Subject: low-profile servo for model cars and small robots

We supply steering and actuator parts to builders of 1:10 racing cars and small robots, who fit them into their own chassis. We need a low-profile brushless digital position servo, sold with a kit of arms, leads and mounting hardware. We expect to take 1,500 a year.

Chassis leave a space 62 mm long, 23 mm wide and 34 mm high, from the servo's base to the tip of its bare output shaft. The servo may weigh 60 g without the kit. It screws down on the usual 48.6 × 10.4 mm pattern, with the output 11 mm from the middle of that pattern. Customers' own arms must fit, so we need the 25-tooth, 5.9 mm spline with an M3 screw.

On 8.4 V it must give 1.78 N m at stall and turn 60° in 0.055 s or less without load. It must hold 0.45 N m steadily in a 25 °C room. The pulse should move it at least 60° each way, and it must never wind a linkage right round if control is lost. Free play at the output should stay under 0.5°. Supplies run from 6.0 to 8.4 V and give 7.5 A at most.

Cars shake, and throw dust and grit about; we claim no water rating. Receivers sit close by in some chassis and far off in others, so leads with the usual three-way 2.54 mm plug must change without opening the servo. Builders want a choice of at least two link radii between 9 and 15 mm off the axis.

This is a premium product: performance comes first, but cost still counts. We understand you have milling, turning, grinding, gear cutting, moulding and sheet-metal work in reach, with suppliers for castings, springs, heat treatment, electronics and standard parts.

## Design

**What the output asks for**

The hard combination is 1.78 N m and 60° in 0.055 s inside 34 mm of height. I plan on a link hole 16.5 mm out, a little beyond the 15 mm asked for. There the stall force is 1.78 / 0.0165 = 108 N, and it acts above the case, so it tips the shaft as well as turning it. The other cases are the steady load, which is a question of heat, and hitting an end stop at full torque.

I choose a four-pole motor, Ø17 × 10 mm, 3550 rpm/V and 0.6 ohm. It gives 9.55 / 3550 = 2.69 mN m/A. I cap the current at 6.5 A, below the 7 A peak of the socket and the 7.5 A of the supply, which gives 17.5 mN m. With 70% assumed for the gears, I need a ratio near 146:1. The free speed is then 3550 × 8.4 / 146 = 204 rpm, or 60° in 0.049 s.

**Stacking it under 34 mm**

The motor stands upright at one end with the gears above it. The main board lies across the bottom, and the angle sensor sits under the output in the space beside the motor. From the base up come the board at 2.4 mm, the motor from 3.5 to 13.5, a 1.5 mm deck, the gears up to 23.0, the upper bearing and the spline, whose tip is at 30.4. A slimmer motor 14 mm long would lift that tip to 34.4, which is too high.

Three gear stages would save a wheel and a pinion, but they don't fit the width. Shared equally, each stage is 5.3:1, and an 11-tooth pinion at module 0.5 then drives a last wheel of 58 teeth, Ø29 mm. With modules of 0.3, 0.4 and 0.5 and the ratios chosen to make all three wheels equal, each is still 22.7 mm at its pitch circle, which leaves no room for walls. So I use four stages: 11:49, 14:48, 11:35 and 11:33, or 145.8:1. The largest gear is Ø17.1. Modules rise from 0.3 to 0.5 with the torque, and the pinions are shifted outward so that the hob doesn't undercut them.

The first and third gears share one pin, 11 mm from the output. The second gear's pin falls at 9.3 mm from that one, and the motor's shaft at 9 mm, so the pin stands almost over the shaft. Moving it sideways past the motor's Ø5 pilot, with 0.6 mm of metal between, takes about 4.1 mm, which puts the edge of its Ø14.8 wheel 11.5 mm off the centreline, the whole half-width of the space. Instead the pin stands on a small tower on the deck. The motor pinion works through a window in the tower, and the second wheel has a bell-shaped hub that drops over it with 0.3 mm all round. The price is a wall of only 0.6 mm beside the pin's seat, where the tower is cut back for the first wheel. The pin's foot, pressed in 0.02 mm oversize on 2 mm, strains it by about 1%, and 6061-T6 yields near 0.4%, so a lighter fit must be found before release.

**Teeth, pins and bearings**

At stall the last mesh carries 1.78 / 0.00825 = 216 N on teeth 3 mm wide at module 0.5. That is 144 MPa before the tooth's form factor, and roughly 400 MPa with it: too much for nylon or brass. Its flanks see about 1,980 MPa of contact stress (230 N on 3 mm, relative radius 0.71 mm), and about 1,050 at 0.5 N m; the third wheel's see 1,850 and 980. Case-hardened 16MnCr5 bears about 2,400 MPa briefly and 1,500 for life. All gears are of it except the first wheel and the motor pinion, which are brass because they carry only about 11 N; their wear at the motor's speed is still to be worked out.

Each compound gear is a pinion with its teeth turned down at one end and pressed into a toothed hole in its wheel. Each part can then be hobbed right through, which a one-piece gear with a wheel beside the pinion wouldn't allow. They run on ground Ø2 pins of bearing steel, pressed into the middle case and steadied in the top case. The first pinion's bore is reamed before hardening and has 0.03 mm of play, to allow for the quench and the pressing. In the second and third pinions that much would bring the free play at the output to about 0.7°, so their bores are honed to 0.01 mm of play, with the hardened pinions already pressed into their wheels.

The output runs in two 6 × 10 × 2.5 ball bearings, 10.7 mm apart. With 0.5 N m on the outer hole the upper one carries 51 N from the link and 34 N from the gear, 85 N in all; on the innermost hole, at 7.5 mm, it is 147 N. Its static rating is about 220 N. At full stall the same sums give about 305 and 525 N. Both exceed the rating, so this stays open and a stronger upper bearing must go in. A taller one would meet the third wheel, which turns 0.2 mm below this one, so the top case and the spline must rise with it, within the 34 − 30.4 = 3.6 mm left.

A spring pin in the output gear runs in a curved groove in the top case and stops the shaft at ±90°. At 5.8 mm radius it meets 307 N at stall; in single shear it holds about 1,400 N.

**Case, heat and grit**

At 0.5 N m the motor gives 0.5 / (145.8 × 0.7) = 4.9 mN m and takes about 1.9 A when warm, which loses some 2.7 W. The case has to carry that away, so the top and middle cases are 6061-T6, black anodised, with four cooling grooves in the middle case and heat-conducting paste on the motor's can. I estimate 60 °C at the case and 75 °C in the winding.

Both are milled. Die castings would still need every bearing and pin bore machined, and 1,500 a year hardly repays the dies. Each case has its bearing seat and pin holes cut in one clamping, and two dowels line the cases up. The bottom cover carries little, so it is moulded in PA6-GF30; its six crush ribs hold the main board against a ledge.

An O-ring squeezed by about 20% closes the shaft. The joints of the case have no gasket.

**Sensing and wiring**

A potentiometer's track would wear under constant small corrections. I put a magnet in the shaft's foot instead, above a Hall angle sensor. Twelve bits over a turn give steps of 0.09°. The magnet stands 0.8 mm out of the steel, which would otherwise short its field.

No wire crosses a moving joint. The motor's nine pins solder straight into the main board, and the sensor board plugs into it by a three-pin header. The lead plugs into a socket in the end wall, so it changes from outside.

**The kit**

Four horns are moulded in PA6-GF30: two, four and six arms, and a disc. The two- and four-arm ones have holes at 7.5, 10.5, 13.5 and 16.5 mm. Rubber grommets in the lugs take the vibration, and brass eyelets inside them take the screws' clamping force. Two bought leads, one short and one long, four mounting screws and the M3 horn screw complete the kit.

**Putting it together**

Pins and dowels are pressed into the middle case first. The motor goes in from below and is held by two countersunk screws through the deck. The sensor board and the main board follow, and the motor is soldered. From above come the lower bearing, the first gear, the second, the output shaft, and last the third gear, whose wheel lies over the output gear. The top case brings its O-ring and bearing with it. The exact centre is stored through pads under the main board before the cover closes. For service, four screws open the gears and four the board; changing the motor means opening both sides, because its screws lie under the gears, and unsoldering nine pins.

**Check against the brief**

- Space: met. 55.4 mm over the grommets, 20.8 wide, 30.4 to the shaft's tip.
- Mass: met on paper. The budget is 51 g; my sum of the pieces is nearer 54 g, of 60 allowed. To be weighed.
- Stall torque: not shown. It is 1.78 N m by calculation, with no margin if the gears fall below 70%; the ratio would then have to rise, at the cost of speed. To be tested.
- Speed: 0.049 s by calculation, at free speed. Friction and the time to get up to speed will take some of the 0.006 s in hand. To be tested.
- Steady 0.45 N m: the motor is sized for 0.5, with the winding at an estimated 75 °C against the controller's cut-back at 110; the temperatures are to be tested.
- Travel: met, 67.5° each way by pulse. The stops at 90° hold the stall torque; a run into them at full speed isn't covered yet. Its load on the pin and teeth is to be calculated, then tested.
- Free play: not shown; about 0.45° at nominal sizes. With 0.03 mm of play on every gear pin I estimate about 0.7°, mostly from that play and tooth clearance. The honed bores of the second and third pinions save 0.02 / 8.25 + 2 × 0.02 / (7 × 3) rad = 0.25°. That leaves only 0.05° in hand for errors of teeth, centres and runout, which must be added up before the drawings go out. To be measured.
- Supply: met, with current capped at 6.5 A.
- Spline, screw, mounting pattern, output position and plug: met, as drawn with 25 teeth on 5.9 mm, M3, 48.6 × 10.4 mm, 11 mm and 2.54 mm.
- Link radii: met by the three horns with arms, at 10.5 and 13.5 mm.
- Changing leads from outside: met.
- Dust, grit and shaking: to be tested; the case joints have no gasket, and must get one if dust comes through.
- Cost: not costed. The two milled cases and the hardened gears will lead it; they need pricing at 1,500 a year.

The upper bearing and the thin wall of the tower must be put right first; they are also the places I'd inspect first after a hard season.

design.py (build123d, millimetres) builds the pieces and their assembly, and ends with product, the parts list, where each made piece names the folder of its shop programs. Its other words: bodies: what moves as one, the first standing still; joins: how the copies of a body hold; joints: a tree, each at 0 in the pose drawn; stops: copies that meet at the end of a range; couples: gears, screws, belts and cables; cables: drawn only; order: each copy with the way it comes from, and how far; show: about six seconds of the product at work; beside: lies by the product; yearly: how many are made in a year; spec: the ratings, loads, sizes and flows of such a product; drives: what moves each axis; tools: tool points with their payload. Part 1 of 2:

FILE: design.py
"""Low-profile brushless digital servo, lying on its side with its kit of horns, leads and mounting hardware."""
import math
from collections import namedtuple

from build123d import *


# The servo's own frame: x along the case toward the output, y across it, z from the base toward the spline.
BODY_L, BODY_W, BODY_H = 41.5, 20.8, 26.9
CORNER = 2
COVER_Z, SEAM_Z, LEDGE_Z, CROWN_Z, PAD_Z, SPLINE_TOP = 4.2, 19.4, 21.8, 25.7, 26.2, 30.4
LEAD_IN = 0.3

# Mounting lugs: the standard servo pattern of 48.6 x 10.4
LUG_L, LUG_T, LUG_R = 54, 2, 2
LUG_PITCH_X, LUG_PITCH_Y, LUG_HOLE, LUG_GAP = 48.6, 10.4, 4.8, 3

# Cooling grooves
GROOVES, GROOVE_Z, GROOVE_PITCH, GROOVE_W = 4, 6.2, 2.5, 1.2
GROOVE_SHALLOW, GROOVE_DEEP, GROOVE_STEP_X = 0.5, 1, 14.5
SAW_D, SAW_END = 12, 25  # the saw leaves the grooves at this angle round the corners beside the socket

# Case screws, M2
SCREW_X, SCREW_Y, SCREW_D, SCREW_PITCH, SCREW_L = 18.3, 8, 2, 0.4, 6
SCREW_HEAD_D, SCREW_HEAD_H, SCREW_KEY, SCREW_CLEAR, NOTCH_R = 3.5, 1.3, 1.3, 2.2, 2.5
TOP_TAP, BOTTOM_TAP, TAP_RUNOUT = 4.3, 3.8, 1.2
SCREWS = [(sx * SCREW_X, sy * SCREW_Y) for sx, sy in ((1, 1), (-1, 1), (-1, -1), (1, -1))]

# Top case
TOP_L, NOSE_Y, NOSE_CHAMFER, TAIL_CHAMFER, SIDE_CHAMFER = 41, 3.1, 1.8, 1.1, 0.7
PAD_HALF = [(-16, 2.4), (-11.4, 7), (4.5, 7.7), (14.8, 7), (17.8, 2)]
BOSS_D, BOSS_CHAMFER, BOSS_NOTCHES, BOSS_NOTCH_D = 13.4, 0.6, 7, 0.8
FLUTE_Y, FLUTE_D, FLUTE_DEPTH, FLUTE_END_X = 1.4, 1, 0.3, 3.8
LABEL_T, LABEL_R, LABEL_PLAY = 0.2, 1, 0.15
LABEL_HALF = [(-12.1, 3), (-10.7, 5.6), (0.6, 6), (1.8, 4.7), (1.1, 2.8)]

# Gear train, 146:1 in four spur stages
BACKLASH, FIRST_BACKLASH = 0.01, 0.04  # off each gear's teeth; the first wheel's leave room for the play of the motor's pilot and pinion
Gear, PRESSURE_ANGLE = namedtuple("Gear", "teeth module shift backlash", defaults=[BACKLASH]), 20
MOTOR_PINION, FIRST_WHEEL = Gear(11, 0.3, 0.4), Gear(49, 0.3, -0.4, FIRST_BACKLASH)
FIRST_PINION, SECOND_WHEEL = Gear(14, 0.3, 0.3), Gear(48, 0.3, -0.3)
SECOND_PINION, THIRD_WHEEL = Gear(11, 0.4, 0.4), Gear(35, 0.4, -0.14)  # their shifts spread this pair to the centres of the second stage
THIRD_PINION, OUTPUT_GEAR = Gear(11, 0.5, 0.4), Gear(33, 0.5, -0.4)
STUB_PRESS, STUB_PLAY, STUB_FLANK_PLAY = 0.02, 0.22, 0.01  # a pinion's turned-down teeth are pressed into its wheel's toothed hole
FIRST_STUB_D, SECOND_STUB_D, THIRD_STUB_D = 4.3, 4.4, 5.8
STUB_TAPER, MOUTH_EDGE, TIP_CHAMFER = 0.15, 0.1, 0.25
PIN_D, PIN_PLAY, PIN_PRESS, PIN_EDGE, END_PLAY = 2, 0.03, 0.02, 0.15, 0.05
GEAR_PLAY, HONED_PLAY, PIN_GUIDE_PLAY, BEARING_PRESS, BEARING_PLAY = 0.03, 0.01, 0.01, 0.01, 0.005
PIN_FOOT_D, GEAR_BORE_D, HONED_BORE_D, PIN_GUIDE_D = PIN_D + PIN_PRESS, PIN_D + GEAR_PLAY, PIN_D + HONED_PLAY, PIN_D + PIN_GUIDE_PLAY  # a gear pin's pressed foot, and its bores in the gears and the top case
OUTPUT_X = 11
MIDDLE_X = OUTPUT_X - THIRD_PINION.module * (THIRD_PINION.teeth + OUTPUT_GEAR.teeth) / 2
SECOND_X = MIDDLE_X - FIRST_PINION.module * (FIRST_PINION.teeth + SECOND_WHEEL.teeth) / 2
MOTOR_X = MIDDLE_X - MOTOR_PINION.module * (MOTOR_PINION.teeth + FIRST_WHEEL.teeth) / 2

# Levels and widths of the gears
DECK_UNDER, DECK_Z, THRUST_Z = 13.5, 15, 15.2
WHEEL_GAP = 0.35  # between gears that pass over each other
FIRST_WHEEL_B, SECOND_WHEEL_B, THIRD_WHEEL_B, OUTPUT_GEAR_B = 1, 1, 1.7, 3
FIRST_Z = THRUST_Z + END_PLAY
SECOND_Z = FIRST_Z + FIRST_WHEEL_B + WHEEL_GAP
THIRD_Z = OUTPUT_GEAR_Z = SECOND_Z + SECOND_WHEEL_B + WHEEL_GAP
GEARS_TOP = OUTPUT_GEAR_Z + OUTPUT_GEAR_B + WHEEL_GAP + THIRD_WHEEL_B
FIRST_PINION_L = THIRD_Z - END_PLAY - FIRST_Z
BELL_OD, BELL_ID, BELL_TOP_T = 8.8, 7.6, 1.4
TOWER_D, TOWER_Z, TOWER_ROOM_Z, TOWER_CUT_R = 7, 18.8, 16.6, 7.7
BELL_Z = TOWER_Z + 2 * END_PLAY
MOTOR_PINION_Z, MOTOR_PINION_L = 15, 1.35
MIDDLE_PIN_Z, SECOND_PIN_Z, PIN_TOP, PIN_HOLE_Z, PIN_FOOT_L = DECK_UNDER, 17.1, 24.9, 25.5, 1.55
THRUST_D, REAM_SHORT, REAM_STOCK = 4.4, 0.5, 0.2
SECOND_THRUST_D = 3.6  # inside the second pinion's root circle, and clear of the third wheel's teeth
TOP_BOSSES = [(SECOND_X, SECOND_THRUST_D), (MIDDLE_X, THRUST_D)]

# Gear chamber
CHAMBER_R, CHAMBER_FROM_X, CHAMBER_TO_X, OUTPUT_ROOM_R, OUTPUT_ROOM_Z = 8.9, -8, -2, 8.75, 21.3
FIRST_ROOM_R = 7.9
UPPER_ROOM_R, UPPER_ROOM_Z, ROOF_Z, ROOF_END_X = 7.6, 23.2, 24.6, -2.6
DOWELS, DOWEL_L, DOWEL_Z, DOWEL_HOLE = [(-18.7, 0), (4.6, 8.4)], 6, 16.1, 3.9

# Output shaft: the standard 25-tooth servo spline of 5.9, with grooves of 90 degrees and an M3 thread
SPLINE_TEETH, SPLINE_D, SPLINE_ROOT_D, SPLINE_L, NECK_D, NECK_L = 25, 5.9, 5.3, 3.2, 5.2, 0.5
HORN_THREAD, HORN_PITCH, HORN_TAP, HORN_DRILL = 3, 0.5, 6.5, 8
SHOULDER_D, SHOULDER_R, FOOT_Z, GLUE_GAP = 6.6, 0.4, 12.3, 0.05
MAGNET_D, MAGNET_H, MAGNET_SEAT = 4, 2, 1.2  # it stands out of the steel, which would short its field
MAGNET_FLAT, MAGNET_CORNER = 0.5, 0.9  # the flat is at the north pole and faces the stop pin
BEARING_ID, BEARING_OD, BEARING_B, INNER_RING_OD, OUTER_RING_ID = 6, 10, 2.5, 7.2, 8.8  # MR106
BEARING_SEAT_D, LOWER_BEARING_Z, UPPER_BEARING_Z = BEARING_OD - BEARING_PRESS, DECK_Z - BEARING_B, UPPER_ROOM_Z
SEAL_CORD, SEAL_GROOVE_D, SEAL_GROOVE_TOP, SEAL_LEAD_IN, RING_RELIEF, SHAFT_HOLE = 0.6, 6.95, 26.6, 0.25, 0.1, 6.2
STOP_R, STOP_PIN_L, STOP_PIN_Z, STOP_GROOVE_W, TRAVEL = 5.8, 5, OUTPUT_GEAR_Z, 2.6, 90
STOP_PIN_WALL, STOP_PIN_TAPER, STOP_PIN_SLOT = 0.4, 0.45, 0.24  # ISO 8752

# Motor: slotted stator, four poles, three Hall sensors, a thermistor in the winding, pins for the board
MOTOR_D, MOTOR_L, MOTOR_PLAY, PILOT_D, PILOT_H = 17, 10, 0.1, 5, 0.7
MOTOR_SHAFT_D, MOTOR_FLAT, SHIELD_T = 1.5, 0.2, 2  # the screws' threads lie in the front shield alone
RELIEF_X, RELIEF_W = -18.9, 10.6
ROTOR_D, ROTOR_L, ROTOR_Z, AIR_GAP = 8, 5, 1.8, 0.25
MOTOR_SCREW_Y, MOTOR_SCREW_L, SENSOR_SCREW_L = 6, 3, 3
SMALL_D, SMALL_PITCH, SMALL_HEAD_D, SMALL_HEAD_H, SMALL_CLEAR, SMALL_CLOSE, SMALL_TAP = 1.6, 0.35, 3.2, 1.3, 1.8, 1.7, 3
SUNK_HEAD_D, SUNK_RIM, SINK_D = 3, 0.2, 3.4  # ISO 7046 M1.6
PHASE_PIN_D, HALL_PIN_D, PIN_TAIL, PIN_POINT, HOLE_PLAY = 0.8, 0.45, 0.6, 0.15, 0.3
PHASE_PINS = [(3.2, 4.7 * k) for k in (-1, 0, 1)]
HALL_PINS, THERMISTOR_PIN = [(-6.6, 1.27 * k) for k in range(-2, 3)], (-4.9, -4.75)

# Electronics
BOARD_T, BOARD_Z, SENSOR_Z = 0.8, 2.4, 9.2
BOARD_TOP = BOARD_Z + BOARD_T
BAY_Y, BAY_END_X, BAY_Z, BAY_WALL, BAY_R, SCREW_BOSS_R, POST_R = 8.6, 19.55, 11.9, 0.9, 1.6, 2.1, 1.8
LEDGE_W, TRACK_GAP = 0.7, 0.3  # the case touches only the main board's bare edge
SENSOR_SCREW_Y, SENSOR_FROM_X, SENSOR_TO_X, SENSOR_W = 6.8, 2.2, 14.6, 16.8
HEADER_X, HEADER_PITCH, HEADER_PINS, HEADER_PIN, HEADER_BAR, HEADER_REACH = 3.8, 2, 3, 0.5, 1.5, 3.6
RECEPTACLE_H, RECEPTACLE_DEPTH, RECEPTACLE_FUNNEL = 4.3, 4, 0.35

# Socket for the standard three-way servo plug, 0.64 pins at 2.54
PLUG_PITCH, SOCKET_PIN, SOCKET_PIN_X, SOCKET_PIN_L = 2.54, 0.64, 12.2, 5.8
SOCKET_W, SOCKET_H, SOCKET_BACK_X, SOCKET_FLOOR_X, SOCKET_PLAY, PLUG_PLAY = 9.8, 4.8, 11, 14, 0.2, 0.1
COLLAR_RIM, COLLAR_T = 0.8, 0.5

# Bottom cover
COVER_WALL, COVER_FLOOR, COVER_NOTCH_Z, COVER_R, NOTCH_WALL, COVER_PLAY, DRAFT = 1, 1, 1.3, 0.6, 0.9, 0.1, 1
COVER_RIBS_X, COVER_RIB_T, COVER_RIB_L, COVER_RIB_CRUSH = (-11, 0, 11), 0.6, 1.2, 0.04

# Horns
HORN_T, HUB_D, HUB_H, HUB_SOCKET, HUB_HOLE, HUB_BLEND, HORN_EDGE = 1.8, 9, 5.6, 3.2, 3.2, 0.8, 0.3
HUB_PRESS, HUB_MAJOR_D, HUB_MINOR_D, HUB_LEAD_IN, HUB_RECESS_D, HUB_RECESS = 0.01, 6, 5.45, 0.1, 6, 1
LINK_HOLE, LINK_FIRST, LINK_PITCH, TIP_R = 1.6, 7.5, 3, 2.4
LONG_SPAN, SHORT_SPAN, TWO_ARM_DISC = 39, 33, 13.4
DISC_D, DISC_HOLES, DISC_HOLE_R, DISC_HOLE, DISC_RIB_R, DISC_RIB_T, DISC_RIB_TIP = 45, 8, 20, 1.8, 12, 1, 0.6
EJECTOR_D, EJECTOR_DEPTH, DISC_EJECTOR_R = 3.8, 0.1, 18

# Mounting hardware
GROMMET_L, GROMMET_W, GROMMET_H, GROMMET_R = 8.6, 6.8, 5, 1
EYELET_D, EYELET_L, EYELET_RIM, EYELET_T, EYELET_ROLL = 3.2, 5.4, 6.2, 0.25, 0.8
MOUNT_D, MOUNT_L, MOUNT_POINT, MOUNT_WASHER_D, MOUNT_WASHER_T, MOUNT_HEAD_D, MOUNT_HEAD_H = 2.4, 14, 2.6, 5.8, 0.6, 4.2, 2.3
HORN_SCREW_L, HORN_SCREW_HEAD_D, HORN_SCREW_HEAD_H, HORN_SCREW_KEY = 6, 5.5, 2, 2

# Leads
PLUG_L, PLUG_W, PLUG_T, GRIP_L, GRIP_W, WIRE_D = 13, 7.6, 2.5, 3.8, 8.6, 1.3
BAND_L, BAND_H, BAND_W, BAND_T = 6.8, 5, 2.2, 0.5

UP = (Align.CENTER, Align.CENTER, Align.MIN)
DOWN = (Align.CENTER, Align.CENTER, Align.MAX)


def polar(radius, degrees):
    return radius * math.cos(math.radians(degrees)), radius * math.sin(math.radians(degrees))


def mirrored(half):
    """The corners of an outline that is symmetric about x, anticlockwise, from those of its +y half."""
    return [(x, -y) for x, y in half] + half[::-1]


def tip_d(gear):
    return gear.module * (gear.teeth + 2 + 2 * gear.shift)


def root_d(gear):
    return gear.module * (gear.teeth - 2.5 + 2 * gear.shift)


def half_tooth(gear, radius, more=0):
    """Half the angle that an involute tooth spans at this radius."""
    pressure, pitch_r = math.radians(PRESSURE_ANGLE), gear.module * gear.teeth / 2
    thick = gear.module * (math.pi / 2 + 2 * gear.shift * math.tan(pressure)) - gear.backlash + more
    here = math.acos(min(1, pitch_r * math.cos(pressure) / radius))
    return math.degrees(thick / (2 * pitch_r) + math.tan(pressure) - pressure - math.tan(here) + here)


def flank(gear, outer_d=None, inner_d=None, more=0):
    """Radius and half angle of six points up a tooth: the hob's root fillet as a straight foot, then the involute."""
    root, outer = root_d(gear) / 2, (outer_d or tip_d(gear)) / 2
    inner, start = (inner_d or 2 * root) / 2, root + 0.55 * gear.module
    radii = [start + part * (outer - start) for part in (0, 0.15, 0.35, 0.65, 1)]
    return [(inner, half_tooth(gear, start, more) * start / inner), *((r, half_tooth(gear, r, more)) for r in radii)]


def toothed(gear, *sizes):
    """A gear's outline between two diameters, with a tooth on +x."""
    points, pitch = flank(gear, *sizes), 360 / gear.teeth
    (inner, foot), (outer, _) = points[0], points[-1]
    rise, fall = ([polar(r, side * a) for r, a in points] for side in (-1, 1))
    with BuildLine(mode=Mode.PRIVATE) as tooth:
        for side in (rise, fall):
            Line(*side[:2])
            ThreePointArc(*side[1:4])
            ThreePointArc(*side[3:])
        ThreePointArc(rise[-1], (outer, 0), fall[-1])
        ThreePointArc(fall[0], polar(inner, pitch / 2), polar(inner, pitch - foot))
    with BuildSketch(mode=Mode.PRIVATE) as outline:
        make_face([edge.rotate(Axis.Z, k * pitch) for k in range(gear.teeth) for edge in tooth.edges()])
    return outline.sketch


def stub_hole(pinion, stub_d):
    """Major and minor diameter and flank play of a wheel's toothed hole, which is tight on the tips of its pinion's stub teeth."""
    return stub_d - STUB_PRESS, root_d(pinion) + STUB_PLAY, STUB_FLANK_PLAY


def flatted(d, flat, corner=0):
    """A circle with a flat toward +x."""
    with BuildSketch(mode=Mode.PRIVATE) as outline:
        Circle(d / 2)
        with Locations((d / 2 - flat, 0)):
            Rectangle(d, d, align=(Align.MIN, Align.CENTER), mode=Mode.SUBTRACT)
        if corner:
            fillet(outline.vertices().group_by(Axis.X)[-1], corner)
    return outline.sketch


def magnet_outline(play=0):
    return flatted(MAGNET_D + play, MAGNET_FLAT, MAGNET_CORNER + play / 2)


def spline_outline(major=SPLINE_D, minor=SPLINE_ROOT_D, press=0):
    """The standard 25-tooth servo spline between two diameters, with a tooth on +x; a horn's socket is tight on its flanks."""
    pitch, root = 360 / SPLINE_TEETH, SPLINE_ROOT_D - press
    land, foot = (pitch / 2 - 45 + math.degrees(math.asin(root / d / math.sqrt(2))) for d in (major, minor))
    tooth = [(minor / 2, -foot), (major / 2, -land), (major / 2, land), (minor / 2, foot)]
    with BuildSketch(mode=Mode.PRIVATE) as outline:
        Polygon(*[polar(r, k * pitch + a) for k in range(SPLINE_TEETH) for r, a in tooth[:4 if minor > root else 3]], align=None)
    return outline.sketch


def turned(profile):
    """The half section of a round piece, from its outside's diameters and levels."""
    with BuildSketch(Plane.XZ, mode=Mode.PRIVATE) as section:
        Polygon((0, profile[0][1]), *((d / 2, z) for d, z in profile), (0, profile[-1][1]), align=None)
    return section.sketch


def level(z):
    return Plane.XY.offset(z)


# ---- Outlines of the case


def body_outline(length=BODY_L):
    x, y = BODY_L / 2 - CORNER, BODY_W / 2
    cut = length / 2 - x
    with BuildSketch(mode=Mode.PRIVATE) as outline:
        Polygon(*mirrored([(-length / 2, y - cut), (-x, y), (x, y), (length / 2, y - cut)]), align=None)
    return outline.sketch


def screw_corners(radius, screws=SCREWS):
    """The corners of the case from this radius round each screw outward."""
    size = 10
    with BuildSketch(mode=Mode.PRIVATE) as corners:
        with Locations(*[(x + math.copysign(size / 2 - radius, x), y + math.copysign(size / 2 - radius, y)) for x, y in screws]):
            RectangleRounded(size, size, radius)
    return corners.sketch


def cover_room(less=0):
    """The inside of the bottom cover; the main board follows it."""
    with BuildSketch(mode=Mode.PRIVATE) as room:
        Rectangle(BODY_L - 2 * (COVER_WALL + less), BODY_W - 2 * (COVER_WALL + less))
        add(screw_corners(NOTCH_R + NOTCH_WALL + less), mode=Mode.SUBTRACT)
        sharp = [v for v in room.vertices() if abs(v.X) > BODY_L / 2 - COVER_WALL - less - 0.01 or abs(v.Y) > BODY_W / 2 - COVER_WALL - less - 0.01]
        fillet(sharp, COVER_R)
    return room.sketch


def lug_outline():
    with BuildSketch(mode=Mode.PRIVATE) as lugs:
        RectangleRounded(LUG_L, BODY_W, LUG_R)
        with GridLocations(LUG_PITCH_X, LUG_PITCH_Y, 2, 2):
            Circle(LUG_HOLE / 2, mode=Mode.SUBTRACT)
        with GridLocations(LUG_L, LUG_PITCH_Y, 2, 2):
            Rectangle(LUG_L - LUG_PITCH_X, LUG_GAP, mode=Mode.SUBTRACT)
    return lugs.sketch


def groove_floor():
    """What the slitting saw leaves of the case in each groove."""
    x, deep, shallow = BODY_L / 2 - GROOVE_DEEP, BODY_W / 2 - GROOVE_DEEP, BODY_W / 2 - GROOVE_SHALLOW
    ramp = GROOVE_STEP_X + 4 * (shallow - deep)
    with BuildSketch(mode=Mode.PRIVATE) as floor:
        Polygon(*mirrored([(-x, deep), (-ramp, deep), (-GROOVE_STEP_X, shallow), (GROOVE_STEP_X, shallow), (ramp, deep), (x, deep)]), align=None)
        fillet([v for v in floor.vertices() if abs(v.X) > x - 0.01], deep - SCREW_Y)
    return floor.sketch


def saw_ends():
    radius = BODY_W / 2 - GROOVE_DEEP - SCREW_Y
    x, y = polar(radius + SAW_D / 2, SAW_END)
    return [(BODY_L / 2 - GROOVE_DEEP - radius + x, side * (SCREW_Y + y)) for side in (1, -1)]


def oval(from_x, to_x, radius):
    with BuildSketch(mode=Mode.PRIVATE) as outline:
        with Locations(((from_x + to_x) / 2, 0)):
            SlotCenterToCenter(to_x - from_x, 2 * radius)
    return outline.sketch


def gear_room():
    with BuildSketch(mode=Mode.PRIVATE) as room:
        add(oval(CHAMBER_FROM_X, CHAMBER_TO_X, CHAMBER_R))
        with Locations((MIDDLE_X, 0)):
            Circle(FIRST_ROOM_R)
        with Locations((OUTPUT_X, 0)):
            Circle(OUTPUT_ROOM_R)
    return room.sketch


def spigot_outline():
    with BuildSketch(mode=Mode.PRIVATE) as spigot:
        RectangleRounded(2 * (SCREW_X - NOTCH_R - NOTCH_WALL - COVER_PLAY), BODY_W - 2 * (COVER_WALL + COVER_PLAY), COVER_R - COVER_PLAY)
    return spigot.sketch


def track_relief():
    with BuildSketch(mode=Mode.PRIVATE) as relief:
        RectangleRounded(spigot_outline().bounding_box().size.X - 2 * LEDGE_W, 2 * BAY_Y, BAY_R)
    return relief.sketch


def motor_relief():
    """Lightens the wall behind the motor."""
    with BuildSketch(mode=Mode.PRIVATE) as relief:
        with Locations(((RELIEF_X + MOTOR_X) / 2, 0)):
            RectangleRounded(MOTOR_X - RELIEF_X, RELIEF_W, BAY_R)
    return relief.sketch


def tower_outline():
    """The tower that carries the second pin, cut back for the first wheel."""
    with BuildSketch(mode=Mode.PRIVATE) as tower:
        with Locations((SECOND_X, 0)):
            Circle(TOWER_D / 2)
        with Locations((MIDDLE_X, 0)):
            Circle(TOWER_CUT_R, mode=Mode.SUBTRACT)
    return tower.sketch


def bay_outline(posts=False):
    """The room for the electronics, beside the motor; the sensor board's posts stand in its upper part."""
    with BuildSketch(mode=Mode.PRIVATE) as bay:
        with Locations(((MOTOR_X + BAY_END_X) / 2, 0)):
            Rectangle(BAY_END_X - MOTOR_X, 2 * BAY_Y)
        with Locations((MOTOR_X, 0)):
            Circle((MOTOR_D + MOTOR_PLAY) / 2 + BAY_WALL, mode=Mode.SUBTRACT)
        add(screw_corners(SCREW_BOSS_R), mode=Mode.SUBTRACT)
        if posts:
            with Locations(*[(OUTPUT_X, side * (SENSOR_SCREW_Y + BAY_Y) / 2 + side) for side in (-1, 1)]):
                SlotCenterToCenter(BAY_Y - SENSOR_SCREW_Y + 2, 2 * POST_R, rotation=90, mode=Mode.SUBTRACT)
    with BuildSketch(mode=Mode.PRIVATE) as milled:
        add(offset(offset(bay.sketch, -BAY_R, mode=Mode.PRIVATE), BAY_R, mode=Mode.PRIVATE))
    return milled.sketch


def crown_outline():
    shoulder = -TOP_L / 2 + BODY_W / 2 - NOSE_Y
    with BuildSketch(mode=Mode.PRIVATE) as crown:
        Polygon(*mirrored([(-TOP_L / 2, NOSE_Y), (shoulder, BODY_W / 2), (TOP_L / 2, BODY_W / 2)]), align=None)
        add(screw_corners(NOTCH_R, [p for p in SCREWS if p[0] > 0]), mode=Mode.SUBTRACT)
    return crown.sketch


def crown_top():
    """The corners of the crown's top face, inside its 45 degree chamfers; the side ones taper toward the output."""
    nose_y, side_y = NOSE_Y - NOSE_CHAMFER * math.tan(math.pi / 8), BODY_W / 2 - NOSE_CHAMFER
    nose_x = -TOP_L / 2 + NOSE_CHAMFER
    return mirrored([(nose_x, nose_y), (nose_x + side_y - nose_y, side_y), (TOP_L / 2 - TAIL_CHAMFER, BODY_W / 2 - SIDE_CHAMFER)])


def pad_outline():
    with BuildSketch(mode=Mode.PRIVATE) as pad:
        Polygon(*mirrored(PAD_HALF), align=None)
    return pad.sketch


def label_outline(more=0):
    with BuildSketch(mode=Mode.PRIVATE) as label:
        Polygon(*mirrored(LABEL_HALF), align=None)
        fillet(label.vertices(), LABEL_R)
        if more:
            offset(amount=more)
    return label.sketch


def stop_sweep():
    """The angle to the middle of the stop groove's round end, which the pin meets at the end of its travel."""
    return TRAVEL - math.degrees((STOP_GROOVE_W - PIN_D) / 2 / STOP_R)


def lead_in(x, y, z, d, way=1, size=LEAD_IN):
    """The cone that chamfers the mouth of a hole; way is 1 where the mouth looks up."""
    return Solid.make_cone(d / 2 + size, d / 2 - 0.1, size + 0.1, Plane((x, y, z), z_dir=(0, 0, -way)))


def toothed_lead_in(z, major, minor, size, way=1):
    """The same for a toothed hole, from beyond its major diameter across its teeth."""
    return lead_in(0, 0, z, minor, way, (major - minor) / 2 + size)


# ---- The case


def shaft_bores():
    """The top case's bores round the output, each with the level at which it ends."""
    seat_top = UPPER_BEARING_Z + BEARING_B
    return [(BEARING_OD + 2 * LEAD_IN + 0.1, UPPER_ROOM_Z), (BEARING_SEAT_D, seat_top), (OUTER_RING_ID, seat_top + RING_RELIEF), (SEAL_GROOVE_D, SEAL_GROOVE_TOP), (SHAFT_HOLE, BODY_H)]


def stop_groove():
    with BuildSketch(mode=Mode.PRIVATE) as groove:
        SlotArc(Edge.make_circle(STOP_R, Plane((OUTPUT_X, 0, 0)), -stop_sweep(), stop_sweep()), STOP_GROOVE_W)
    return groove.sketch


def flutes():
    """Start x, end x and y of the pad's flutes."""
    return [(start, end, y) for y in (-FLUTE_Y, FLUTE_Y) for start, end in ((PAD_HALF[0][0] - 1, LABEL_HALF[0][0] - LABEL_PLAY), (LABEL_HALF[-1][0] + LABEL_PLAY, FLUTE_END_X))]


def make_top_case():
    with BuildPart() as case:
        extrude(level(SEAM_Z) * body_outline(TOP_L), LEDGE_Z - SEAM_Z)
        extrude(level(LEDGE_Z) * crown_outline(), CROWN_Z - LEDGE_Z)
        top = crown_top()
        for a, b in zip(top, top[1:] + top[:1]):  # chamfers
            along = (Vector(b) - Vector(a)).normalized()
            with BuildSketch(Plane((*a, CROWN_Z), x_dir=(along.Y, -along.X, 0), z_dir=-along)):
                Polygon((0, 0), (3, -3), (3, 0), align=None)
            extrude(amount=BODY_L, both=True, mode=Mode.SUBTRACT)
        # raised pad with the label's recess and four flutes
        extrude(level(CROWN_Z) * pad_outline(), PAD_Z - CROWN_Z)
        extrude(level(PAD_Z) * label_outline(LABEL_PLAY), -LABEL_T, mode=Mode.SUBTRACT)
        for start, end, y in flutes():
            middle = ((start + end) / 2, y, PAD_Z - FLUTE_DEPTH + FLUTE_D / 2)
            with BuildSketch(Plane(middle)):
                SlotCenterToCenter(end - start, FLUTE_D)
                split(bisect_by=Plane.XZ)
            revolve(axis=Axis(middle, (1, 0, 0)), mode=Mode.SUBTRACT)
        # shaft boss
        with Locations((OUTPUT_X, 0, CROWN_Z)):
            Cylinder(BOSS_D / 2, BODY_H - CROWN_Z, align=UP)
        chamfer(case.edges().group_by(Axis.Z)[-1], BOSS_CHAMFER)
        with Locations((OUTPUT_X, 0, PAD_Z + LABEL_T)):
            with PolarLocations(BOSS_D / 2 - BOSS_CHAMFER / 2, BOSS_NOTCHES):
                Cylinder(BOSS_NOTCH_D / 2, 1, align=UP, mode=Mode.SUBTRACT)
        # gear chamber in three levels, with a thrust boss round each pin
        extrude(level(SEAM_Z) * gear_room(), OUTPUT_ROOM_Z - SEAM_Z, mode=Mode.SUBTRACT)
        extrude(level(SEAM_Z) * oval(MOTOR_X, MIDDLE_X, UPPER_ROOM_R), UPPER_ROOM_Z - SEAM_Z, mode=Mode.SUBTRACT)
        extrude(level(SEAM_Z) * oval(MOTOR_X, ROOF_END_X, UPPER_ROOM_R), ROOF_Z - SEAM_Z, mode=Mode.SUBTRACT)
        boss_z = GEARS_TOP + END_PLAY
        for x, d in TOP_BOSSES:
            with Locations((x, 0, boss_z)):
                Cylinder(d / 2, ROOF_Z - boss_z, align=UP)
                Cylinder(PIN_GUIDE_D / 2, PIN_HOLE_Z - REAM_SHORT - boss_z, align=UP, mode=Mode.SUBTRACT)
                Cylinder((PIN_D - REAM_STOCK) / 2, PIN_HOLE_Z - boss_z, align=UP, mode=Mode.SUBTRACT)
        # groove for the stop pin
        extrude(level(OUTPUT_ROOM_Z) * stop_groove(), UPPER_ROOM_Z - OUTPUT_ROOM_Z, mode=Mode.SUBTRACT)
        # bearing seat, relief for its inner ring, O-ring groove and shaft hole
        with Locations((OUTPUT_X, 0, SEAM_Z)):
            for d, z in shaft_bores():
                Cylinder(d / 2, z - SEAM_Z, align=UP, mode=Mode.SUBTRACT)
        with Locations(*[(x, y, SEAM_Z) for x, y in SCREWS]):
            Cylinder(SCREW_CLEAR / 2, LEDGE_Z - SEAM_Z, align=UP, mode=Mode.SUBTRACT)
        with Locations(*[(x, y, SEAM_Z) for x, y in DOWELS]):
            Cylinder((PIN_D + PIN_PLAY) / 2, DOWEL_HOLE - REAM_SHORT, align=UP, mode=Mode.SUBTRACT)
            Cylinder((PIN_D - REAM_STOCK) / 2, DOWEL_HOLE, align=UP, mode=Mode.SUBTRACT)
        add([lead_in(OUTPUT_X, 0, UPPER_ROOM_Z, BEARING_OD, -1), *(lead_in(x, 0, boss_z, PIN_GUIDE_D, -1, PIN_EDGE) for x in (SECOND_X, MIDDLE_X)),
             lead_in(OUTPUT_X, 0, UPPER_BEARING_Z + BEARING_B + RING_RELIEF, SEAL_GROOVE_D, -1, SEAL_LEAD_IN),
             *(lead_in(x, y, SEAM_Z, PIN_D, -1) for x, y in DOWELS)], mode=Mode.SUBTRACT)
    return case.part


def make_middle_case():
    lug_z = SEAM_Z - LUG_T
    with BuildPart() as case:
        extrude(level(COVER_Z) * body_outline(), lug_z - COVER_Z)
        extrude(level(lug_z) * lug_outline(), LUG_T)
        extrude(level(BOARD_TOP) * spigot_outline(), COVER_Z - BOARD_TOP)  # spigot for the cover, and the board's ledge
        extrude(level(BOARD_TOP) * track_relief(), TRACK_GAP, mode=Mode.SUBTRACT)
        for k in range(GROOVES):
            with BuildSketch(level(GROOVE_Z + k * GROOVE_PITCH)):
                Rectangle(BODY_L + 2, BODY_W + 2)
                add(groove_floor(), mode=Mode.SUBTRACT)
                with Locations((SCREW_X + 1, 0)):
                    Rectangle(4, 2 * SCREW_Y + 1.4, align=(Align.MIN, Align.CENTER), mode=Mode.SUBTRACT)
                with Locations(*saw_ends()):
                    Circle(SAW_D / 2 + 0.02)
            extrude(amount=GROOVE_W, mode=Mode.SUBTRACT)
        # gear chamber with the tower and the first gear's thrust boss
        extrude(level(DECK_Z) * gear_room(), SEAM_Z - DECK_Z, mode=Mode.SUBTRACT)
        extrude(level(DECK_Z) * tower_outline(), TOWER_Z - DECK_Z)
        with Locations((MIDDLE_X, 0, DECK_Z)):
            Cylinder(THRUST_D / 2, THRUST_Z - DECK_Z, align=UP)
        # motor pocket, and the pilot's bore, which opens the tower's window
        with Locations((MOTOR_X, 0, BOARD_TOP)):
            Cylinder((MOTOR_D + MOTOR_PLAY) / 2, DECK_UNDER - BOARD_TOP, align=UP, mode=Mode.SUBTRACT)
            Cylinder(PILOT_D / 2, TOWER_ROOM_Z - BOARD_TOP, align=UP, mode=Mode.SUBTRACT)
        extrude(level(BOARD_TOP) * motor_relief(), DECK_UNDER - BOARD_TOP, mode=Mode.SUBTRACT)
        for y in (-MOTOR_SCREW_Y, MOTOR_SCREW_Y):  # countersunk screws clock the motor
            with Locations((MOTOR_X, y, DECK_Z)):
                Cylinder(SMALL_CLEAR / 2, DECK_Z - DECK_UNDER, align=DOWN, mode=Mode.SUBTRACT)
            add(lead_in(MOTOR_X, y, DECK_Z, SMALL_CLEAR, size=(SINK_D - SMALL_CLEAR) / 2), mode=Mode.SUBTRACT)
        # electronics bay and the socket's notch
        post_z = SENSOR_Z + BOARD_T
        extrude(level(BOARD_TOP) * bay_outline(), post_z - BOARD_TOP, mode=Mode.SUBTRACT)
        extrude(level(post_z) * bay_outline(posts=True), BAY_Z - post_z, mode=Mode.SUBTRACT)
        with Locations((BODY_L / 2, 0, BOARD_TOP)):
            Box(8, SOCKET_W + SOCKET_PLAY, COVER_Z + SOCKET_H + SOCKET_PLAY / 2 - BOARD_TOP, align=UP, mode=Mode.SUBTRACT)
        # lower bearing seat
        with Locations((OUTPUT_X, 0, DECK_Z)):
            Cylinder(BEARING_SEAT_D / 2, BEARING_B, align=DOWN, mode=Mode.SUBTRACT)
            Cylinder(OUTER_RING_ID / 2, DECK_Z - BAY_Z, align=DOWN, mode=Mode.SUBTRACT)
        # reamed holes for the gear pins, which stop on a step, and for the dowels
        with Locations((SECOND_X, 0, TOWER_Z)):
            Cylinder(PIN_D / 2, TOWER_Z - SECOND_PIN_Z, align=DOWN, mode=Mode.SUBTRACT)
            Cylinder((PIN_D - REAM_STOCK) / 2, TOWER_Z - TOWER_ROOM_Z, align=DOWN, mode=Mode.SUBTRACT)
        with Locations((MIDDLE_X, 0, THRUST_Z)):
            Cylinder(PIN_D / 2, THRUST_Z - MIDDLE_PIN_Z, align=DOWN, mode=Mode.SUBTRACT)
            Cylinder((PIN_D - REAM_STOCK) / 2, THRUST_Z - MIDDLE_PIN_Z + REAM_SHORT, align=DOWN, mode=Mode.SUBTRACT)
        with Locations(*[(x, y, SEAM_Z) for x, y in DOWELS]):
            Cylinder(PIN_D / 2, DOWEL_HOLE - REAM_SHORT, align=DOWN, mode=Mode.SUBTRACT)
            Cylinder((PIN_D - REAM_STOCK) / 2, DOWEL_HOLE, align=DOWN, mode=Mode.SUBTRACT)
        # tapped holes
        for z, way, depth, d, pitch, places in tapped_holes():
            with Locations(*[Plane((x, y, z), z_dir=(0, 0, way)) for x, y in places]):
                Cylinder(d / 2, depth, align=DOWN, mode=Mode.SUBTRACT)
                Cylinder((d - pitch) / 2, depth + TAP_RUNOUT, align=DOWN, mode=Mode.SUBTRACT)
        add([lead_in(OUTPUT_X, 0, DECK_Z, BEARING_OD), lead_in(MIDDLE_X, 0, THRUST_Z, PIN_D, size=PIN_EDGE), lead_in(SECOND_X, 0, TOWER_Z, PIN_D, size=PIN_EDGE),
             lead_in(MOTOR_X, 0, BOARD_TOP, MOTOR_D + MOTOR_PLAY, -1, LEAD_IN + TRACK_GAP), *(lead_in(x, y, SEAM_Z, PIN_D) for x, y in DOWELS)], mode=Mode.SUBTRACT)
    return case.part


def tapped_holes():
    """The middle case's threads: level of the mouth, the way it looks, depth, size, pitch, places."""
    return [(SEAM_Z, 1, TOP_TAP, SCREW_D, SCREW_PITCH, SCREWS), (COVER_Z, -1, BOTTOM_TAP, SCREW_D, SCREW_PITCH, SCREWS),
            (SENSOR_Z + BOARD_T, -1, SMALL_TAP, SMALL_D, SMALL_PITCH, [(OUTPUT_X, -SENSOR_SCREW_Y), (OUTPUT_X, SENSOR_SCREW_Y)])]


def cover_blank():
    """The bottom cover's outside."""
    with BuildPart(mode=Mode.PRIVATE) as blank:
        extrude(level(COVER_Z) * body_outline(), -COVER_Z, taper=DRAFT)
        chamfer(blank.edges().group_by(Axis.Z)[0], LEAD_IN)
        extrude(screw_corners(NOTCH_R), COVER_NOTCH_Z, mode=Mode.SUBTRACT)
    return blank.part


def make_bottom_cover():
    with BuildPart() as cover:
        add(cover_blank())
        extrude(level(COVER_Z) * cover_room(), COVER_FLOOR - COVER_Z, taper=DRAFT / 2, mode=Mode.SUBTRACT)
        fillet(cover.edges().filter_by_position(Axis.Z, COVER_FLOOR - 0.01, COVER_FLOOR + 0.01), LEAD_IN)
        with Locations(*[(x, side * (BAY_Y + COVER_RIB_L / 2), COVER_FLOOR) for x in COVER_RIBS_X for side in (-1, 1)]):  # crush ribs clamp the board's edge on the case's ledge
            Box(COVER_RIB_T, COVER_RIB_L, BOARD_Z + COVER_RIB_CRUSH - COVER_FLOOR, align=UP)
        with Locations(*SCREWS):
            Cylinder(SCREW_CLEAR / 2, COVER_Z, align=UP, mode=Mode.SUBTRACT)
    return cover.part


def make_label():
    with BuildPart() as label:
        extrude(label_outline(), LABEL_T)
    return label.part


# ---- Gears


def pinion(gear, length, stub_d, stub_l, stub_up=False, tip_chamfer=0, bore_d=GEAR_BORE_D):
    """The teeth are turned down at one end to a stub with a tapered lead-in, and the step seats the wheel."""
    tip = tip_d(gear)
    profile = [(stub_d - 2 * STUB_TAPER, 0), (stub_d, LEAD_IN), (stub_d, stub_l), (tip + 1, stub_l)]
    profile += [(tip + 1, length - tip_chamfer - 0.5), (tip - 2 * tip_chamfer, length)] if tip_chamfer else [(tip + 1, length)]
    with BuildPart() as part:
        extrude(toothed(gear), length)
        revolve(turned([(d, length - z) for d, z in profile[::-1]] if stub_up else profile), mode=Mode.INTERSECT)
        # The bore is too small to grind: the first pinion's is reamed before hardening, and its play allows for the quench and the wheel's press;
        # the second's and third's are honed after both, to keep the free play at the output down
        Cylinder(bore_d / 2, length, align=UP, mode=Mode.SUBTRACT)
        add([lead_in(0, 0, 0, bore_d, -1, MOUTH_EDGE), lead_in(0, 0, length, bore_d, 1, MOUTH_EDGE)], mode=Mode.SUBTRACT)
    return part.part


def make_motor_pinion():
    with BuildPart() as part:
        extrude(toothed(MOTOR_PINION), MOTOR_PINION_L)
        extrude(flatted(MOTOR_SHAFT_D + PIN_PLAY, MOTOR_FLAT), MOTOR_PINION_L, mode=Mode.SUBTRACT)
        add(lead_in(0, 0, 0, MOTOR_SHAFT_D - 2 * MOTOR_FLAT, -1, MOTOR_FLAT + MOUTH_EDGE), mode=Mode.SUBTRACT)
    return part.part


def make_first_pinion():
    """The chamfer keeps its tips clear of the output gear above."""
    return pinion(FIRST_PINION, FIRST_PINION_L, FIRST_STUB_D, FIRST_WHEEL_B, tip_chamfer=TIP_CHAMFER)


def make_second_pinion():
    return pinion(SECOND_PINION, GEARS_TOP - BELL_Z, SECOND_STUB_D, BELL_TOP_T, bore_d=HONED_BORE_D)


def make_third_pinion():
    return pinion(THIRD_PINION, GEARS_TOP - THIRD_Z, THIRD_STUB_D, THIRD_WHEEL_B, stub_up=True, bore_d=HONED_BORE_D)


def make_first_wheel():
    major, minor, play = stub_hole(FIRST_PINION, FIRST_STUB_D)
    with BuildPart() as wheel:
        extrude(toothed(FIRST_WHEEL), FIRST_WHEEL_B)
        extrude(toothed(FIRST_PINION, major, minor, play), FIRST_WHEEL_B, mode=Mode.SUBTRACT)
        add(toothed_lead_in(FIRST_WHEEL_B, major, minor, MOUTH_EDGE), mode=Mode.SUBTRACT)
    return wheel.part


def make_second_wheel():
    """The bell reaches over the tower and the motor's pinion."""
    height, (major, minor, play) = BELL_Z - SECOND_Z + BELL_TOP_T, stub_hole(SECOND_PINION, SECOND_STUB_D)
    with BuildPart() as wheel:
        extrude(toothed(SECOND_WHEEL), SECOND_WHEEL_B)
        Cylinder(BELL_OD / 2, height, align=UP)
        Cylinder(BELL_ID / 2, height - BELL_TOP_T, align=UP, mode=Mode.SUBTRACT)
        extrude(toothed(SECOND_PINION, major, minor, play), height, mode=Mode.SUBTRACT)
        add(toothed_lead_in(height, major, minor, MOUTH_EDGE), mode=Mode.SUBTRACT)
    return wheel.part


def make_third_wheel():
    major, minor, play = stub_hole(THIRD_PINION, THIRD_STUB_D)
    with BuildPart() as wheel:
        extrude(toothed(THIRD_WHEEL), THIRD_WHEEL_B)
        extrude(toothed(THIRD_PINION, major, minor, play), THIRD_WHEEL_B, mode=Mode.SUBTRACT)
        add(toothed_lead_in(0, major, minor, MOUTH_EDGE, -1), mode=Mode.SUBTRACT)
    return wheel.part


def shaft_levels():
    """Above the foot: the lower shoulder, the gear's faces, the upper shoulder, the neck's ends and the tip."""
    spline_z = SPLINE_TOP - SPLINE_L
    return [z - FOOT_Z for z in (DECK_Z, OUTPUT_GEAR_Z, OUTPUT_GEAR_Z + OUTPUT_GEAR_B, UPPER_BEARING_Z - 2 * END_PLAY, spline_z - NECK_L, spline_z, SPLINE_TOP)]


def make_output_shaft():
    foot, gear_from, gear_to, shoulder, journal, neck, length = shaft_levels()
    with BuildPart() as shaft:
        Cylinder((BEARING_ID - BEARING_PLAY) / 2, journal, align=UP)
        chamfer(shaft.edges().filter_by(GeomType.CIRCLE), PIN_EDGE)
        with Locations((0, 0, foot)):
            Cylinder(SHOULDER_D / 2, shoulder - foot, align=UP)
        extrude(level(gear_from) * toothed(OUTPUT_GEAR), OUTPUT_GEAR_B)
        fillet([e for e in shaft.edges().filter_by(GeomType.CIRCLE) if e.is_closed and gear_from - 0.01 < e.center().Z < gear_to + 0.01], SHOULDER_R)
        Cylinder(NECK_D / 2, neck, align=UP)  # a neck for the spline cutter to run out in
        extrude(level(neck) * spline_outline(), SPLINE_L)
        with BuildSketch(Plane.XZ):  # the tip's chamfer leads the horn on
            Polygon((SPLINE_D / 2 - LEAD_IN - MOUTH_EDGE, length + MOUTH_EDGE), (SPLINE_D / 2 + 1, length - LEAD_IN - 1), (SPLINE_D / 2 + 1, length + MOUTH_EDGE), align=None)
        revolve(mode=Mode.SUBTRACT)
        extrude(magnet_outline(GLUE_GAP), MAGNET_SEAT, mode=Mode.SUBTRACT)
        with Locations((STOP_R, 0, 0)):
            Cylinder(PIN_D / 2, length, align=UP, mode=Mode.SUBTRACT)
        with Locations((0, 0, length)):
            Cylinder(HORN_THREAD / 2, HORN_TAP, align=DOWN, mode=Mode.SUBTRACT)
            Cylinder((HORN_THREAD - HORN_PITCH) / 2, HORN_DRILL, align=DOWN, mode=Mode.SUBTRACT)
        add(lead_in(0, 0, length, HORN_THREAD, size=PIN_EDGE), mode=Mode.SUBTRACT)
    return shaft.part


def pin(d, length):
    with BuildPart() as part:
        Cylinder(d / 2, length, align=UP)
        chamfer(part.edges().filter_by(GeomType.CIRCLE), PIN_EDGE)
    return part.part


def gear_pin(length):
    """Its foot is pressed into the middle case; the gears run on the shank, whose end fits the top case closely."""
    with BuildPart() as part:
        Cylinder(PIN_D / 2, length, align=UP)
        Cylinder(PIN_FOOT_D / 2, PIN_FOOT_L, align=UP)
        chamfer([e for k in (0, -1) for e in part.edges().group_by(Axis.Z)[k]], PIN_EDGE)
    return part.part


def make_middle_pin():
    return gear_pin(PIN_TOP - MIDDLE_PIN_Z)


def make_second_pin():
    return gear_pin(PIN_TOP - SECOND_PIN_Z)


def make_dowel():
    return pin(PIN_D, DOWEL_L)


def make_stop_pin():
    """Slotted spring pin as fitted, its slot in the line of the load."""
    with BuildPart() as part:
        Cylinder(PIN_D / 2, STOP_PIN_L, align=UP)
        chamfer(part.edges().filter_by(GeomType.CIRCLE), STOP_PIN_TAPER, STOP_PIN_WALL / 2, reference=part.faces().filter_by(GeomType.CYLINDER)[0])
        Cylinder(PIN_D / 2 - STOP_PIN_WALL, STOP_PIN_L, align=UP, mode=Mode.SUBTRACT)
        Box(STOP_PIN_SLOT, PIN_D, STOP_PIN_L, align=(Align.CENTER, Align.MAX, Align.MIN), mode=Mode.SUBTRACT)
    return part.part


# ---- Bought parts of the joint


def ring(inner_d, outer_d, width):
    with BuildPart() as part:
        Cylinder(outer_d / 2, width, align=UP)
        Cylinder(inner_d / 2, width, align=UP, mode=Mode.SUBTRACT)
    return part.part


def make_bearing_inner_ring():
    return ring(BEARING_ID, INNER_RING_OD, BEARING_B)


def make_bearing_outer_ring():
    with BuildPart() as outer:
        add(ring(OUTER_RING_ID, BEARING_OD, BEARING_B))
        with Locations((0, 0, LEAD_IN)):
            add(ring(INNER_RING_OD + 0.06, OUTER_RING_ID, BEARING_B - 2 * LEAD_IN))
    return outer.part


def make_shaft_seal():
    with BuildPart() as seal:
        Torus((BEARING_ID + SEAL_CORD) / 2, SEAL_CORD / 2)
    return seal.part


def make_magnet():
    with BuildPart() as magnet:
        extrude(magnet_outline(), MAGNET_H)
        chamfer(magnet.edges().group_by(Axis.Z)[0] + magnet.edges().group_by(Axis.Z)[-1], PIN_EDGE)
    return magnet.part


def make_motor_stator():
    """Can, wound stack and end shields with their bearings; the rear face is z = 0."""
    with BuildPart() as stator:
        Cylinder(MOTOR_D / 2, MOTOR_L, align=UP)
        chamfer(stator.edges().filter_by(GeomType.CIRCLE), LEAD_IN)
        Cylinder(PILOT_D / 2 - 0.01, MOTOR_L + PILOT_H, align=UP)
        chamfer(stator.edges().group_by(Axis.Z)[-1], LEAD_IN)
        with Locations((0, 0, ROTOR_Z - AIR_GAP)):
            Cylinder(ROTOR_D / 2 + AIR_GAP, ROTOR_L + 2 * AIR_GAP, align=UP, mode=Mode.SUBTRACT)
        Cylinder((MOTOR_SHAFT_D + PIN_PLAY) / 2, MOTOR_L + PILOT_H, align=UP, mode=Mode.SUBTRACT)
        with Locations((0, -MOTOR_SCREW_Y, MOTOR_L), (0, MOTOR_SCREW_Y, MOTOR_L)):
            Cylinder(SMALL_D / 2, SHIELD_T, align=DOWN, mode=Mode.SUBTRACT)
        for places, d in ((PHASE_PINS, PHASE_PIN_D), ([*HALL_PINS, THERMISTOR_PIN], HALL_PIN_D)):
            with Locations(*places):
                Cylinder(d / 2, DECK_UNDER - MOTOR_L - BOARD_Z + PIN_TAIL, align=DOWN)
        chamfer(stator.edges().group_by(Axis.Z)[0], PIN_POINT)
    return stator.part


def make_motor_rotor():
    seat_z = MOTOR_PINION_Z - DECK_UNDER + MOTOR_L
    with BuildPart() as rotor:
        with Locations((0, 0, seat_z)):
            Cylinder(MOTOR_SHAFT_D / 2, seat_z - LEAD_IN, align=DOWN)
        extrude(level(seat_z) * flatted(MOTOR_SHAFT_D, MOTOR_FLAT), MOTOR_PINION_L)  # the pinion's seat
        with Locations((0, 0, ROTOR_Z)):
            Cylinder(ROTOR_D / 2, ROTOR_L, align=UP)
    return rotor.part


# ---- Electronics


def through_holes():
    """The main board's plated holes: places and drill."""
    return {"phase": ([(MOTOR_X + x, y) for x, y in PHASE_PINS], PHASE_PIN_D + HOLE_PLAY),
            "hall": ([(MOTOR_X + x, y) for x, y in (*HALL_PINS, THERMISTOR_PIN)], HALL_PIN_D + HOLE_PLAY),
            "header": ([(HEADER_X, HEADER_PITCH * (k - 1)) for k in range(HEADER_PINS)], 0.9), "socket": ([(SOCKET_PIN_X, PLUG_PITCH * k) for k in (-1, 0, 1)], 1.1)}


def main_board_outline():
    return cover_room(3 * COVER_PLAY)


def sensor_board_outline():
    with BuildSketch(mode=Mode.PRIVATE) as outline:
        with Locations(((SENSOR_FROM_X + SENSOR_TO_X) / 2, 0)):
            RectangleRounded(SENSOR_TO_X - SENSOR_FROM_X, SENSOR_W, 1)
    return outline.sketch


def make_main_board():
    with BuildPart() as board:
        extrude(main_board_outline(), BOARD_T)
        for places, d in through_holes().values():
            with Locations(*places):
                Hole(d / 2)
    return board.part


def make_sensor_board():
    places, d = through_holes()["header"]
    with BuildPart() as board:
        extrude(sensor_board_outline(), BOARD_T)
        with Locations(*places):
            Hole(d / 2)
        with Locations((OUTPUT_X, -SENSOR_SCREW_Y), (OUTPUT_X, SENSOR_SCREW_Y)):
            Hole(SMALL_CLOSE / 2)
    return board.part


def make_board_header():
    """Pin header under the sensor board, whose underside is z = 0."""
    with BuildPart() as header:
        Box(HEADER_PITCH, HEADER_PINS * HEADER_PITCH, HEADER_BAR, align=DOWN)
        with Locations((0, 0, BOARD_T + PIN_TAIL)):
            with GridLocations(0, HEADER_PITCH, 1, HEADER_PINS):
                Box(HEADER_PIN, HEADER_PIN, BOARD_T + PIN_TAIL + HEADER_BAR + HEADER_REACH, align=DOWN)
        chamfer([e for k in (0, -1) for e in header.edges().group_by(Axis.Z)[k]], PIN_POINT)
    return header.part

def make_board_receptacle():
    """Takes the header's pins by three funnels; z = 0 is the main board's top."""
    with BuildPart() as receptacle:
        Box(HEADER_PITCH, HEADER_PINS * HEADER_PITCH, RECEPTACLE_H, align=UP)
        with GridLocations(0, HEADER_PITCH, 1, HEADER_PINS):
            Box(HEADER_PIN, HEADER_PIN, BOARD_T + PIN_TAIL, align=DOWN)
            with Locations((0, 0, RECEPTACLE_H)):
                Box(HEADER_PIN, HEADER_PIN, RECEPTACLE_DEPTH, align=DOWN, mode=Mode.SUBTRACT)
        chamfer([e for mouth in receptacle.faces().sort_by(Axis.Z)[-1].inner_wires() for e in mouth.edges()], RECEPTACLE_FUNNEL)
    return receptacle.part


def make_socket_pin():
    axis_z = COVER_Z + SOCKET_H / 2
    with BuildPart() as part:
        with Locations((SOCKET_PIN_X, 0, axis_z + SOCKET_PIN / 2)):
            Box(SOCKET_PIN, SOCKET_PIN, axis_z + SOCKET_PIN / 2 - BOARD_Z + PIN_TAIL, align=DOWN)
            Box(SOCKET_FLOOR_X + SOCKET_PIN_L - SOCKET_PIN_X, SOCKET_PIN, SOCKET_PIN, align=(Align.MIN, Align.CENTER, Align.MAX))
    return part.part


def make_socket():
    """The collar lies outside the case wall and a rib inside it; two bevels in the mouth key the plug."""
    wall_x, axis_z, contact = BODY_L / 2, COVER_Z + SOCKET_H / 2, make_socket_pin()
    with BuildPart() as socket:
        with BuildSketch(Plane.YZ.offset(SOCKET_BACK_X)) as section:
            with Locations((0, axis_z)):
                Rectangle(SOCKET_W, SOCKET_H)
            chamfer(section.vertices().group_by(Axis.Y)[-1], LEAD_IN)  # leads into the case's notch, which pilots the board
        extrude(amount=wall_x - SOCKET_BACK_X)
        with BuildSketch(Plane.YZ.offset(wall_x)):
            with Locations((0, axis_z)):
                RectangleRounded(SOCKET_W + 2 * COLLAR_RIM, SOCKET_H + 2 * COLLAR_RIM, 1.4)
        extrude(amount=COLLAR_T)
        fillet(socket.edges().group_by(Axis.X)[-1], 0.35)
        with Locations((BAY_END_X - SOCKET_PLAY / 2, 0, COVER_Z + SOCKET_H)):
            Box(COLLAR_RIM, SOCKET_W - 4, COLLAR_RIM, align=(Align.MAX, Align.CENTER, Align.MIN))
        chamfer(socket.edges(Select.LAST).filter_by(Axis.Y).group_by(Axis.Z)[-1].sort_by(Axis.X)[-1], LEAD_IN)
        with Locations((SOCKET_PIN_X, 0, BOARD_TOP)):
            Box(2 * (SOCKET_PIN_X - SOCKET_BACK_X), PLUG_W, COVER_Z - BOARD_TOP, align=UP)
        with BuildSketch(Plane.YZ.offset(SOCKET_FLOOR_X)) as mouth:
            with Locations((0, axis_z)):
                Rectangle(PLUG_W + 2 * PLUG_PLAY, PLUG_T + 2 * PLUG_PLAY)
            chamfer(mouth.vertices().group_by(Axis.Y)[-1], 0.5)
        extrude(amount=wall_x + COLLAR_T - SOCKET_FLOOR_X, mode=Mode.SUBTRACT)
        with GridLocations(0, PLUG_PITCH, 1, 3):
            add(contact, mode=Mode.SUBTRACT)
    return socket.part


# ---- Screws


def screw(d, length, head_d, head_h, edge, key=0, point=0, washer=None):
    """A screw with a rounded head and a hexagon socket or, without a key size, a cross recess."""
    with BuildPart() as part:
        Cylinder(head_d / 2, head_h, align=UP)
        fillet(part.edges().group_by(Axis.Z)[-1], edge)
        if washer:
            Cylinder(washer[0] / 2, washer[1], align=UP)
        Cylinder(d / 2, length, align=DOWN)
        if point:
            chamfer(part.edges().group_by(Axis.Z)[0], point, d / 2 - 0.1, reference=part.faces().filter_by(GeomType.CYLINDER).sort_by(Axis.Z)[0])
        else:
            chamfer(part.edges().group_by(Axis.Z)[0], 0.12 * d)
        with BuildSketch(level(head_h)):
            if key:
                RegularPolygon(key / 2, 6, major_radius=False)
            else:
                Rectangle(0.55 * head_d, 0.13 * head_d)
                Rectangle(0.13 * head_d, 0.55 * head_d)
        extrude(amount=-0.6 * head_h, mode=Mode.SUBTRACT)
    return part.part


def make_case_screw():
    return screw(SCREW_D, SCREW_L, SCREW_HEAD_D, SCREW_HEAD_H, 0.9, key=SCREW_KEY)


def make_motor_screw():
    """Countersunk, with a cross recess; z = 0 is the head's top."""
    cone_z, edge = -SUNK_RIM - (SUNK_HEAD_D - SMALL_D) / 2, 0.12 * SMALL_D
    with BuildPart() as part:
        revolve(turned([(SMALL_D - 2 * edge, -MOTOR_SCREW_L), (SMALL_D, edge - MOTOR_SCREW_L), (SMALL_D, cone_z), (SUNK_HEAD_D, -SUNK_RIM), (SUNK_HEAD_D, 0)]))
        with BuildSketch():
            with PolarLocations(0, 2, angular_range=180):
                Rectangle(0.55 * SUNK_HEAD_D, 0.13 * SUNK_HEAD_D)
        extrude(amount=0.7 * cone_z, mode=Mode.SUBTRACT)
    return part.part


def make_sensor_screw():
    return screw(SMALL_D, SENSOR_SCREW_L, SMALL_HEAD_D, SMALL_HEAD_H, 0.6)


def make_horn_screw():
    return screw(HORN_THREAD, HORN_SCREW_L, HORN_SCREW_HEAD_D, HORN_SCREW_HEAD_H, 0.4, key=HORN_SCREW_KEY)


def make_mounting_screw():
    return screw(MOUNT_D, MOUNT_L, MOUNT_HEAD_D, MOUNT_HEAD_H, 1.4, point=MOUNT_POINT, washer=(MOUNT_WASHER_D, MOUNT_WASHER_T))


# ---- Horns, hub up


def arms_outline(count, span, root_w, disc_d=HUB_D, blend=0.6):
    """Arms that taper from root_w at the axis to a round tip."""
    tip = span / 2 - TIP_R
    lean = math.degrees(math.asin((root_w / 2 - TIP_R) / tip))
    (rx, ry), (tx, ty) = polar(root_w / 2, 90 - lean), polar(TIP_R, 90 - lean)
    with BuildSketch(mode=Mode.PRIVATE) as arms:
        Circle(disc_d / 2)
        with PolarLocations(0, count):
            Polygon(*mirrored([(rx, ry), (tip + tx, ty)]), align=None)
        with PolarLocations(tip, count):
            Circle(TIP_R)
        fillet([v for v in arms.vertices() if math.hypot(v.X, v.Y) < tip - TIP_R], blend)
    return arms.sketch


def arm_holes(count, holes):
    return [polar(LINK_FIRST + n * LINK_PITCH, k * 360 / count) for k in range(count) for n in range(holes)]


def horn(outline, holes, hole_d, ejectors=(), ribs=0):
    """The hub's socket is a push fit on the standard 25-tooth servo spline."""
    with BuildPart() as part:
        extrude(outline, HORN_T)
        fillet(part.edges().group_by(Axis.Z)[-1], HORN_EDGE)
        with Locations((0, 0, HORN_T)):
            Cone(HUB_D / 2 + (HUB_H - HORN_T) * math.tan(math.radians(DRAFT)), HUB_D / 2, HUB_H - HORN_T, align=UP)
        fillet(part.edges(Select.LAST).filter_by(GeomType.CIRCLE).sort_by(Axis.Z)[0], HUB_BLEND)
        fillet(part.edges().group_by(Axis.Z)[-1], HORN_EDGE)
        for k in range(ribs):  # each falls and narrows toward its tip
            for x, width, top in ((HUB_D / 2 - 0.5, DISC_RIB_T, HUB_H - HORN_EDGE), (DISC_RIB_R, DISC_RIB_TIP, HORN_T)):
                with BuildSketch(Plane.YZ.rotated((0, 0, k * 360 / ribs)).offset(x)):
                    with Locations((0, HORN_T / 2)):
                        Rectangle(width, top - HORN_T / 2, align=(Align.CENTER, Align.MIN))
            loft(ruled=True)
        extrude(level(HUB_H) * spline_outline(HUB_MAJOR_D, HUB_MINOR_D, HUB_PRESS), -HUB_SOCKET, mode=Mode.SUBTRACT)
        add(toothed_lead_in(HUB_H, HUB_MAJOR_D, HUB_MINOR_D, HUB_LEAD_IN), mode=Mode.SUBTRACT)
        Cylinder(HUB_HOLE / 2, HUB_H, align=UP, mode=Mode.SUBTRACT)
        Cylinder(HUB_RECESS_D / 2, HUB_RECESS, align=UP, mode=Mode.SUBTRACT)
        with Locations(*holes):
            Cylinder(hole_d / 2, HORN_T, align=UP, mode=Mode.SUBTRACT)
        for x, y in ejectors:  # the shallow seats of the mould's ejectors
            with Locations((x, y, HORN_T)):
                Cylinder(EJECTOR_D / 2, EJECTOR_DEPTH, align=DOWN, mode=Mode.SUBTRACT)
    return part.part


def make_two_arm_horn():
    holes = arm_holes(2, 4)
    return horn(arms_outline(2, LONG_SPAN, 10.4, TWO_ARM_DISC), holes, LINK_HOLE, holes[1::2])


def make_four_arm_horn():
    holes = arm_holes(4, 4)
    return horn(arms_outline(4, LONG_SPAN, 10.2, blend=1.2), holes, LINK_HOLE, holes[1::2])
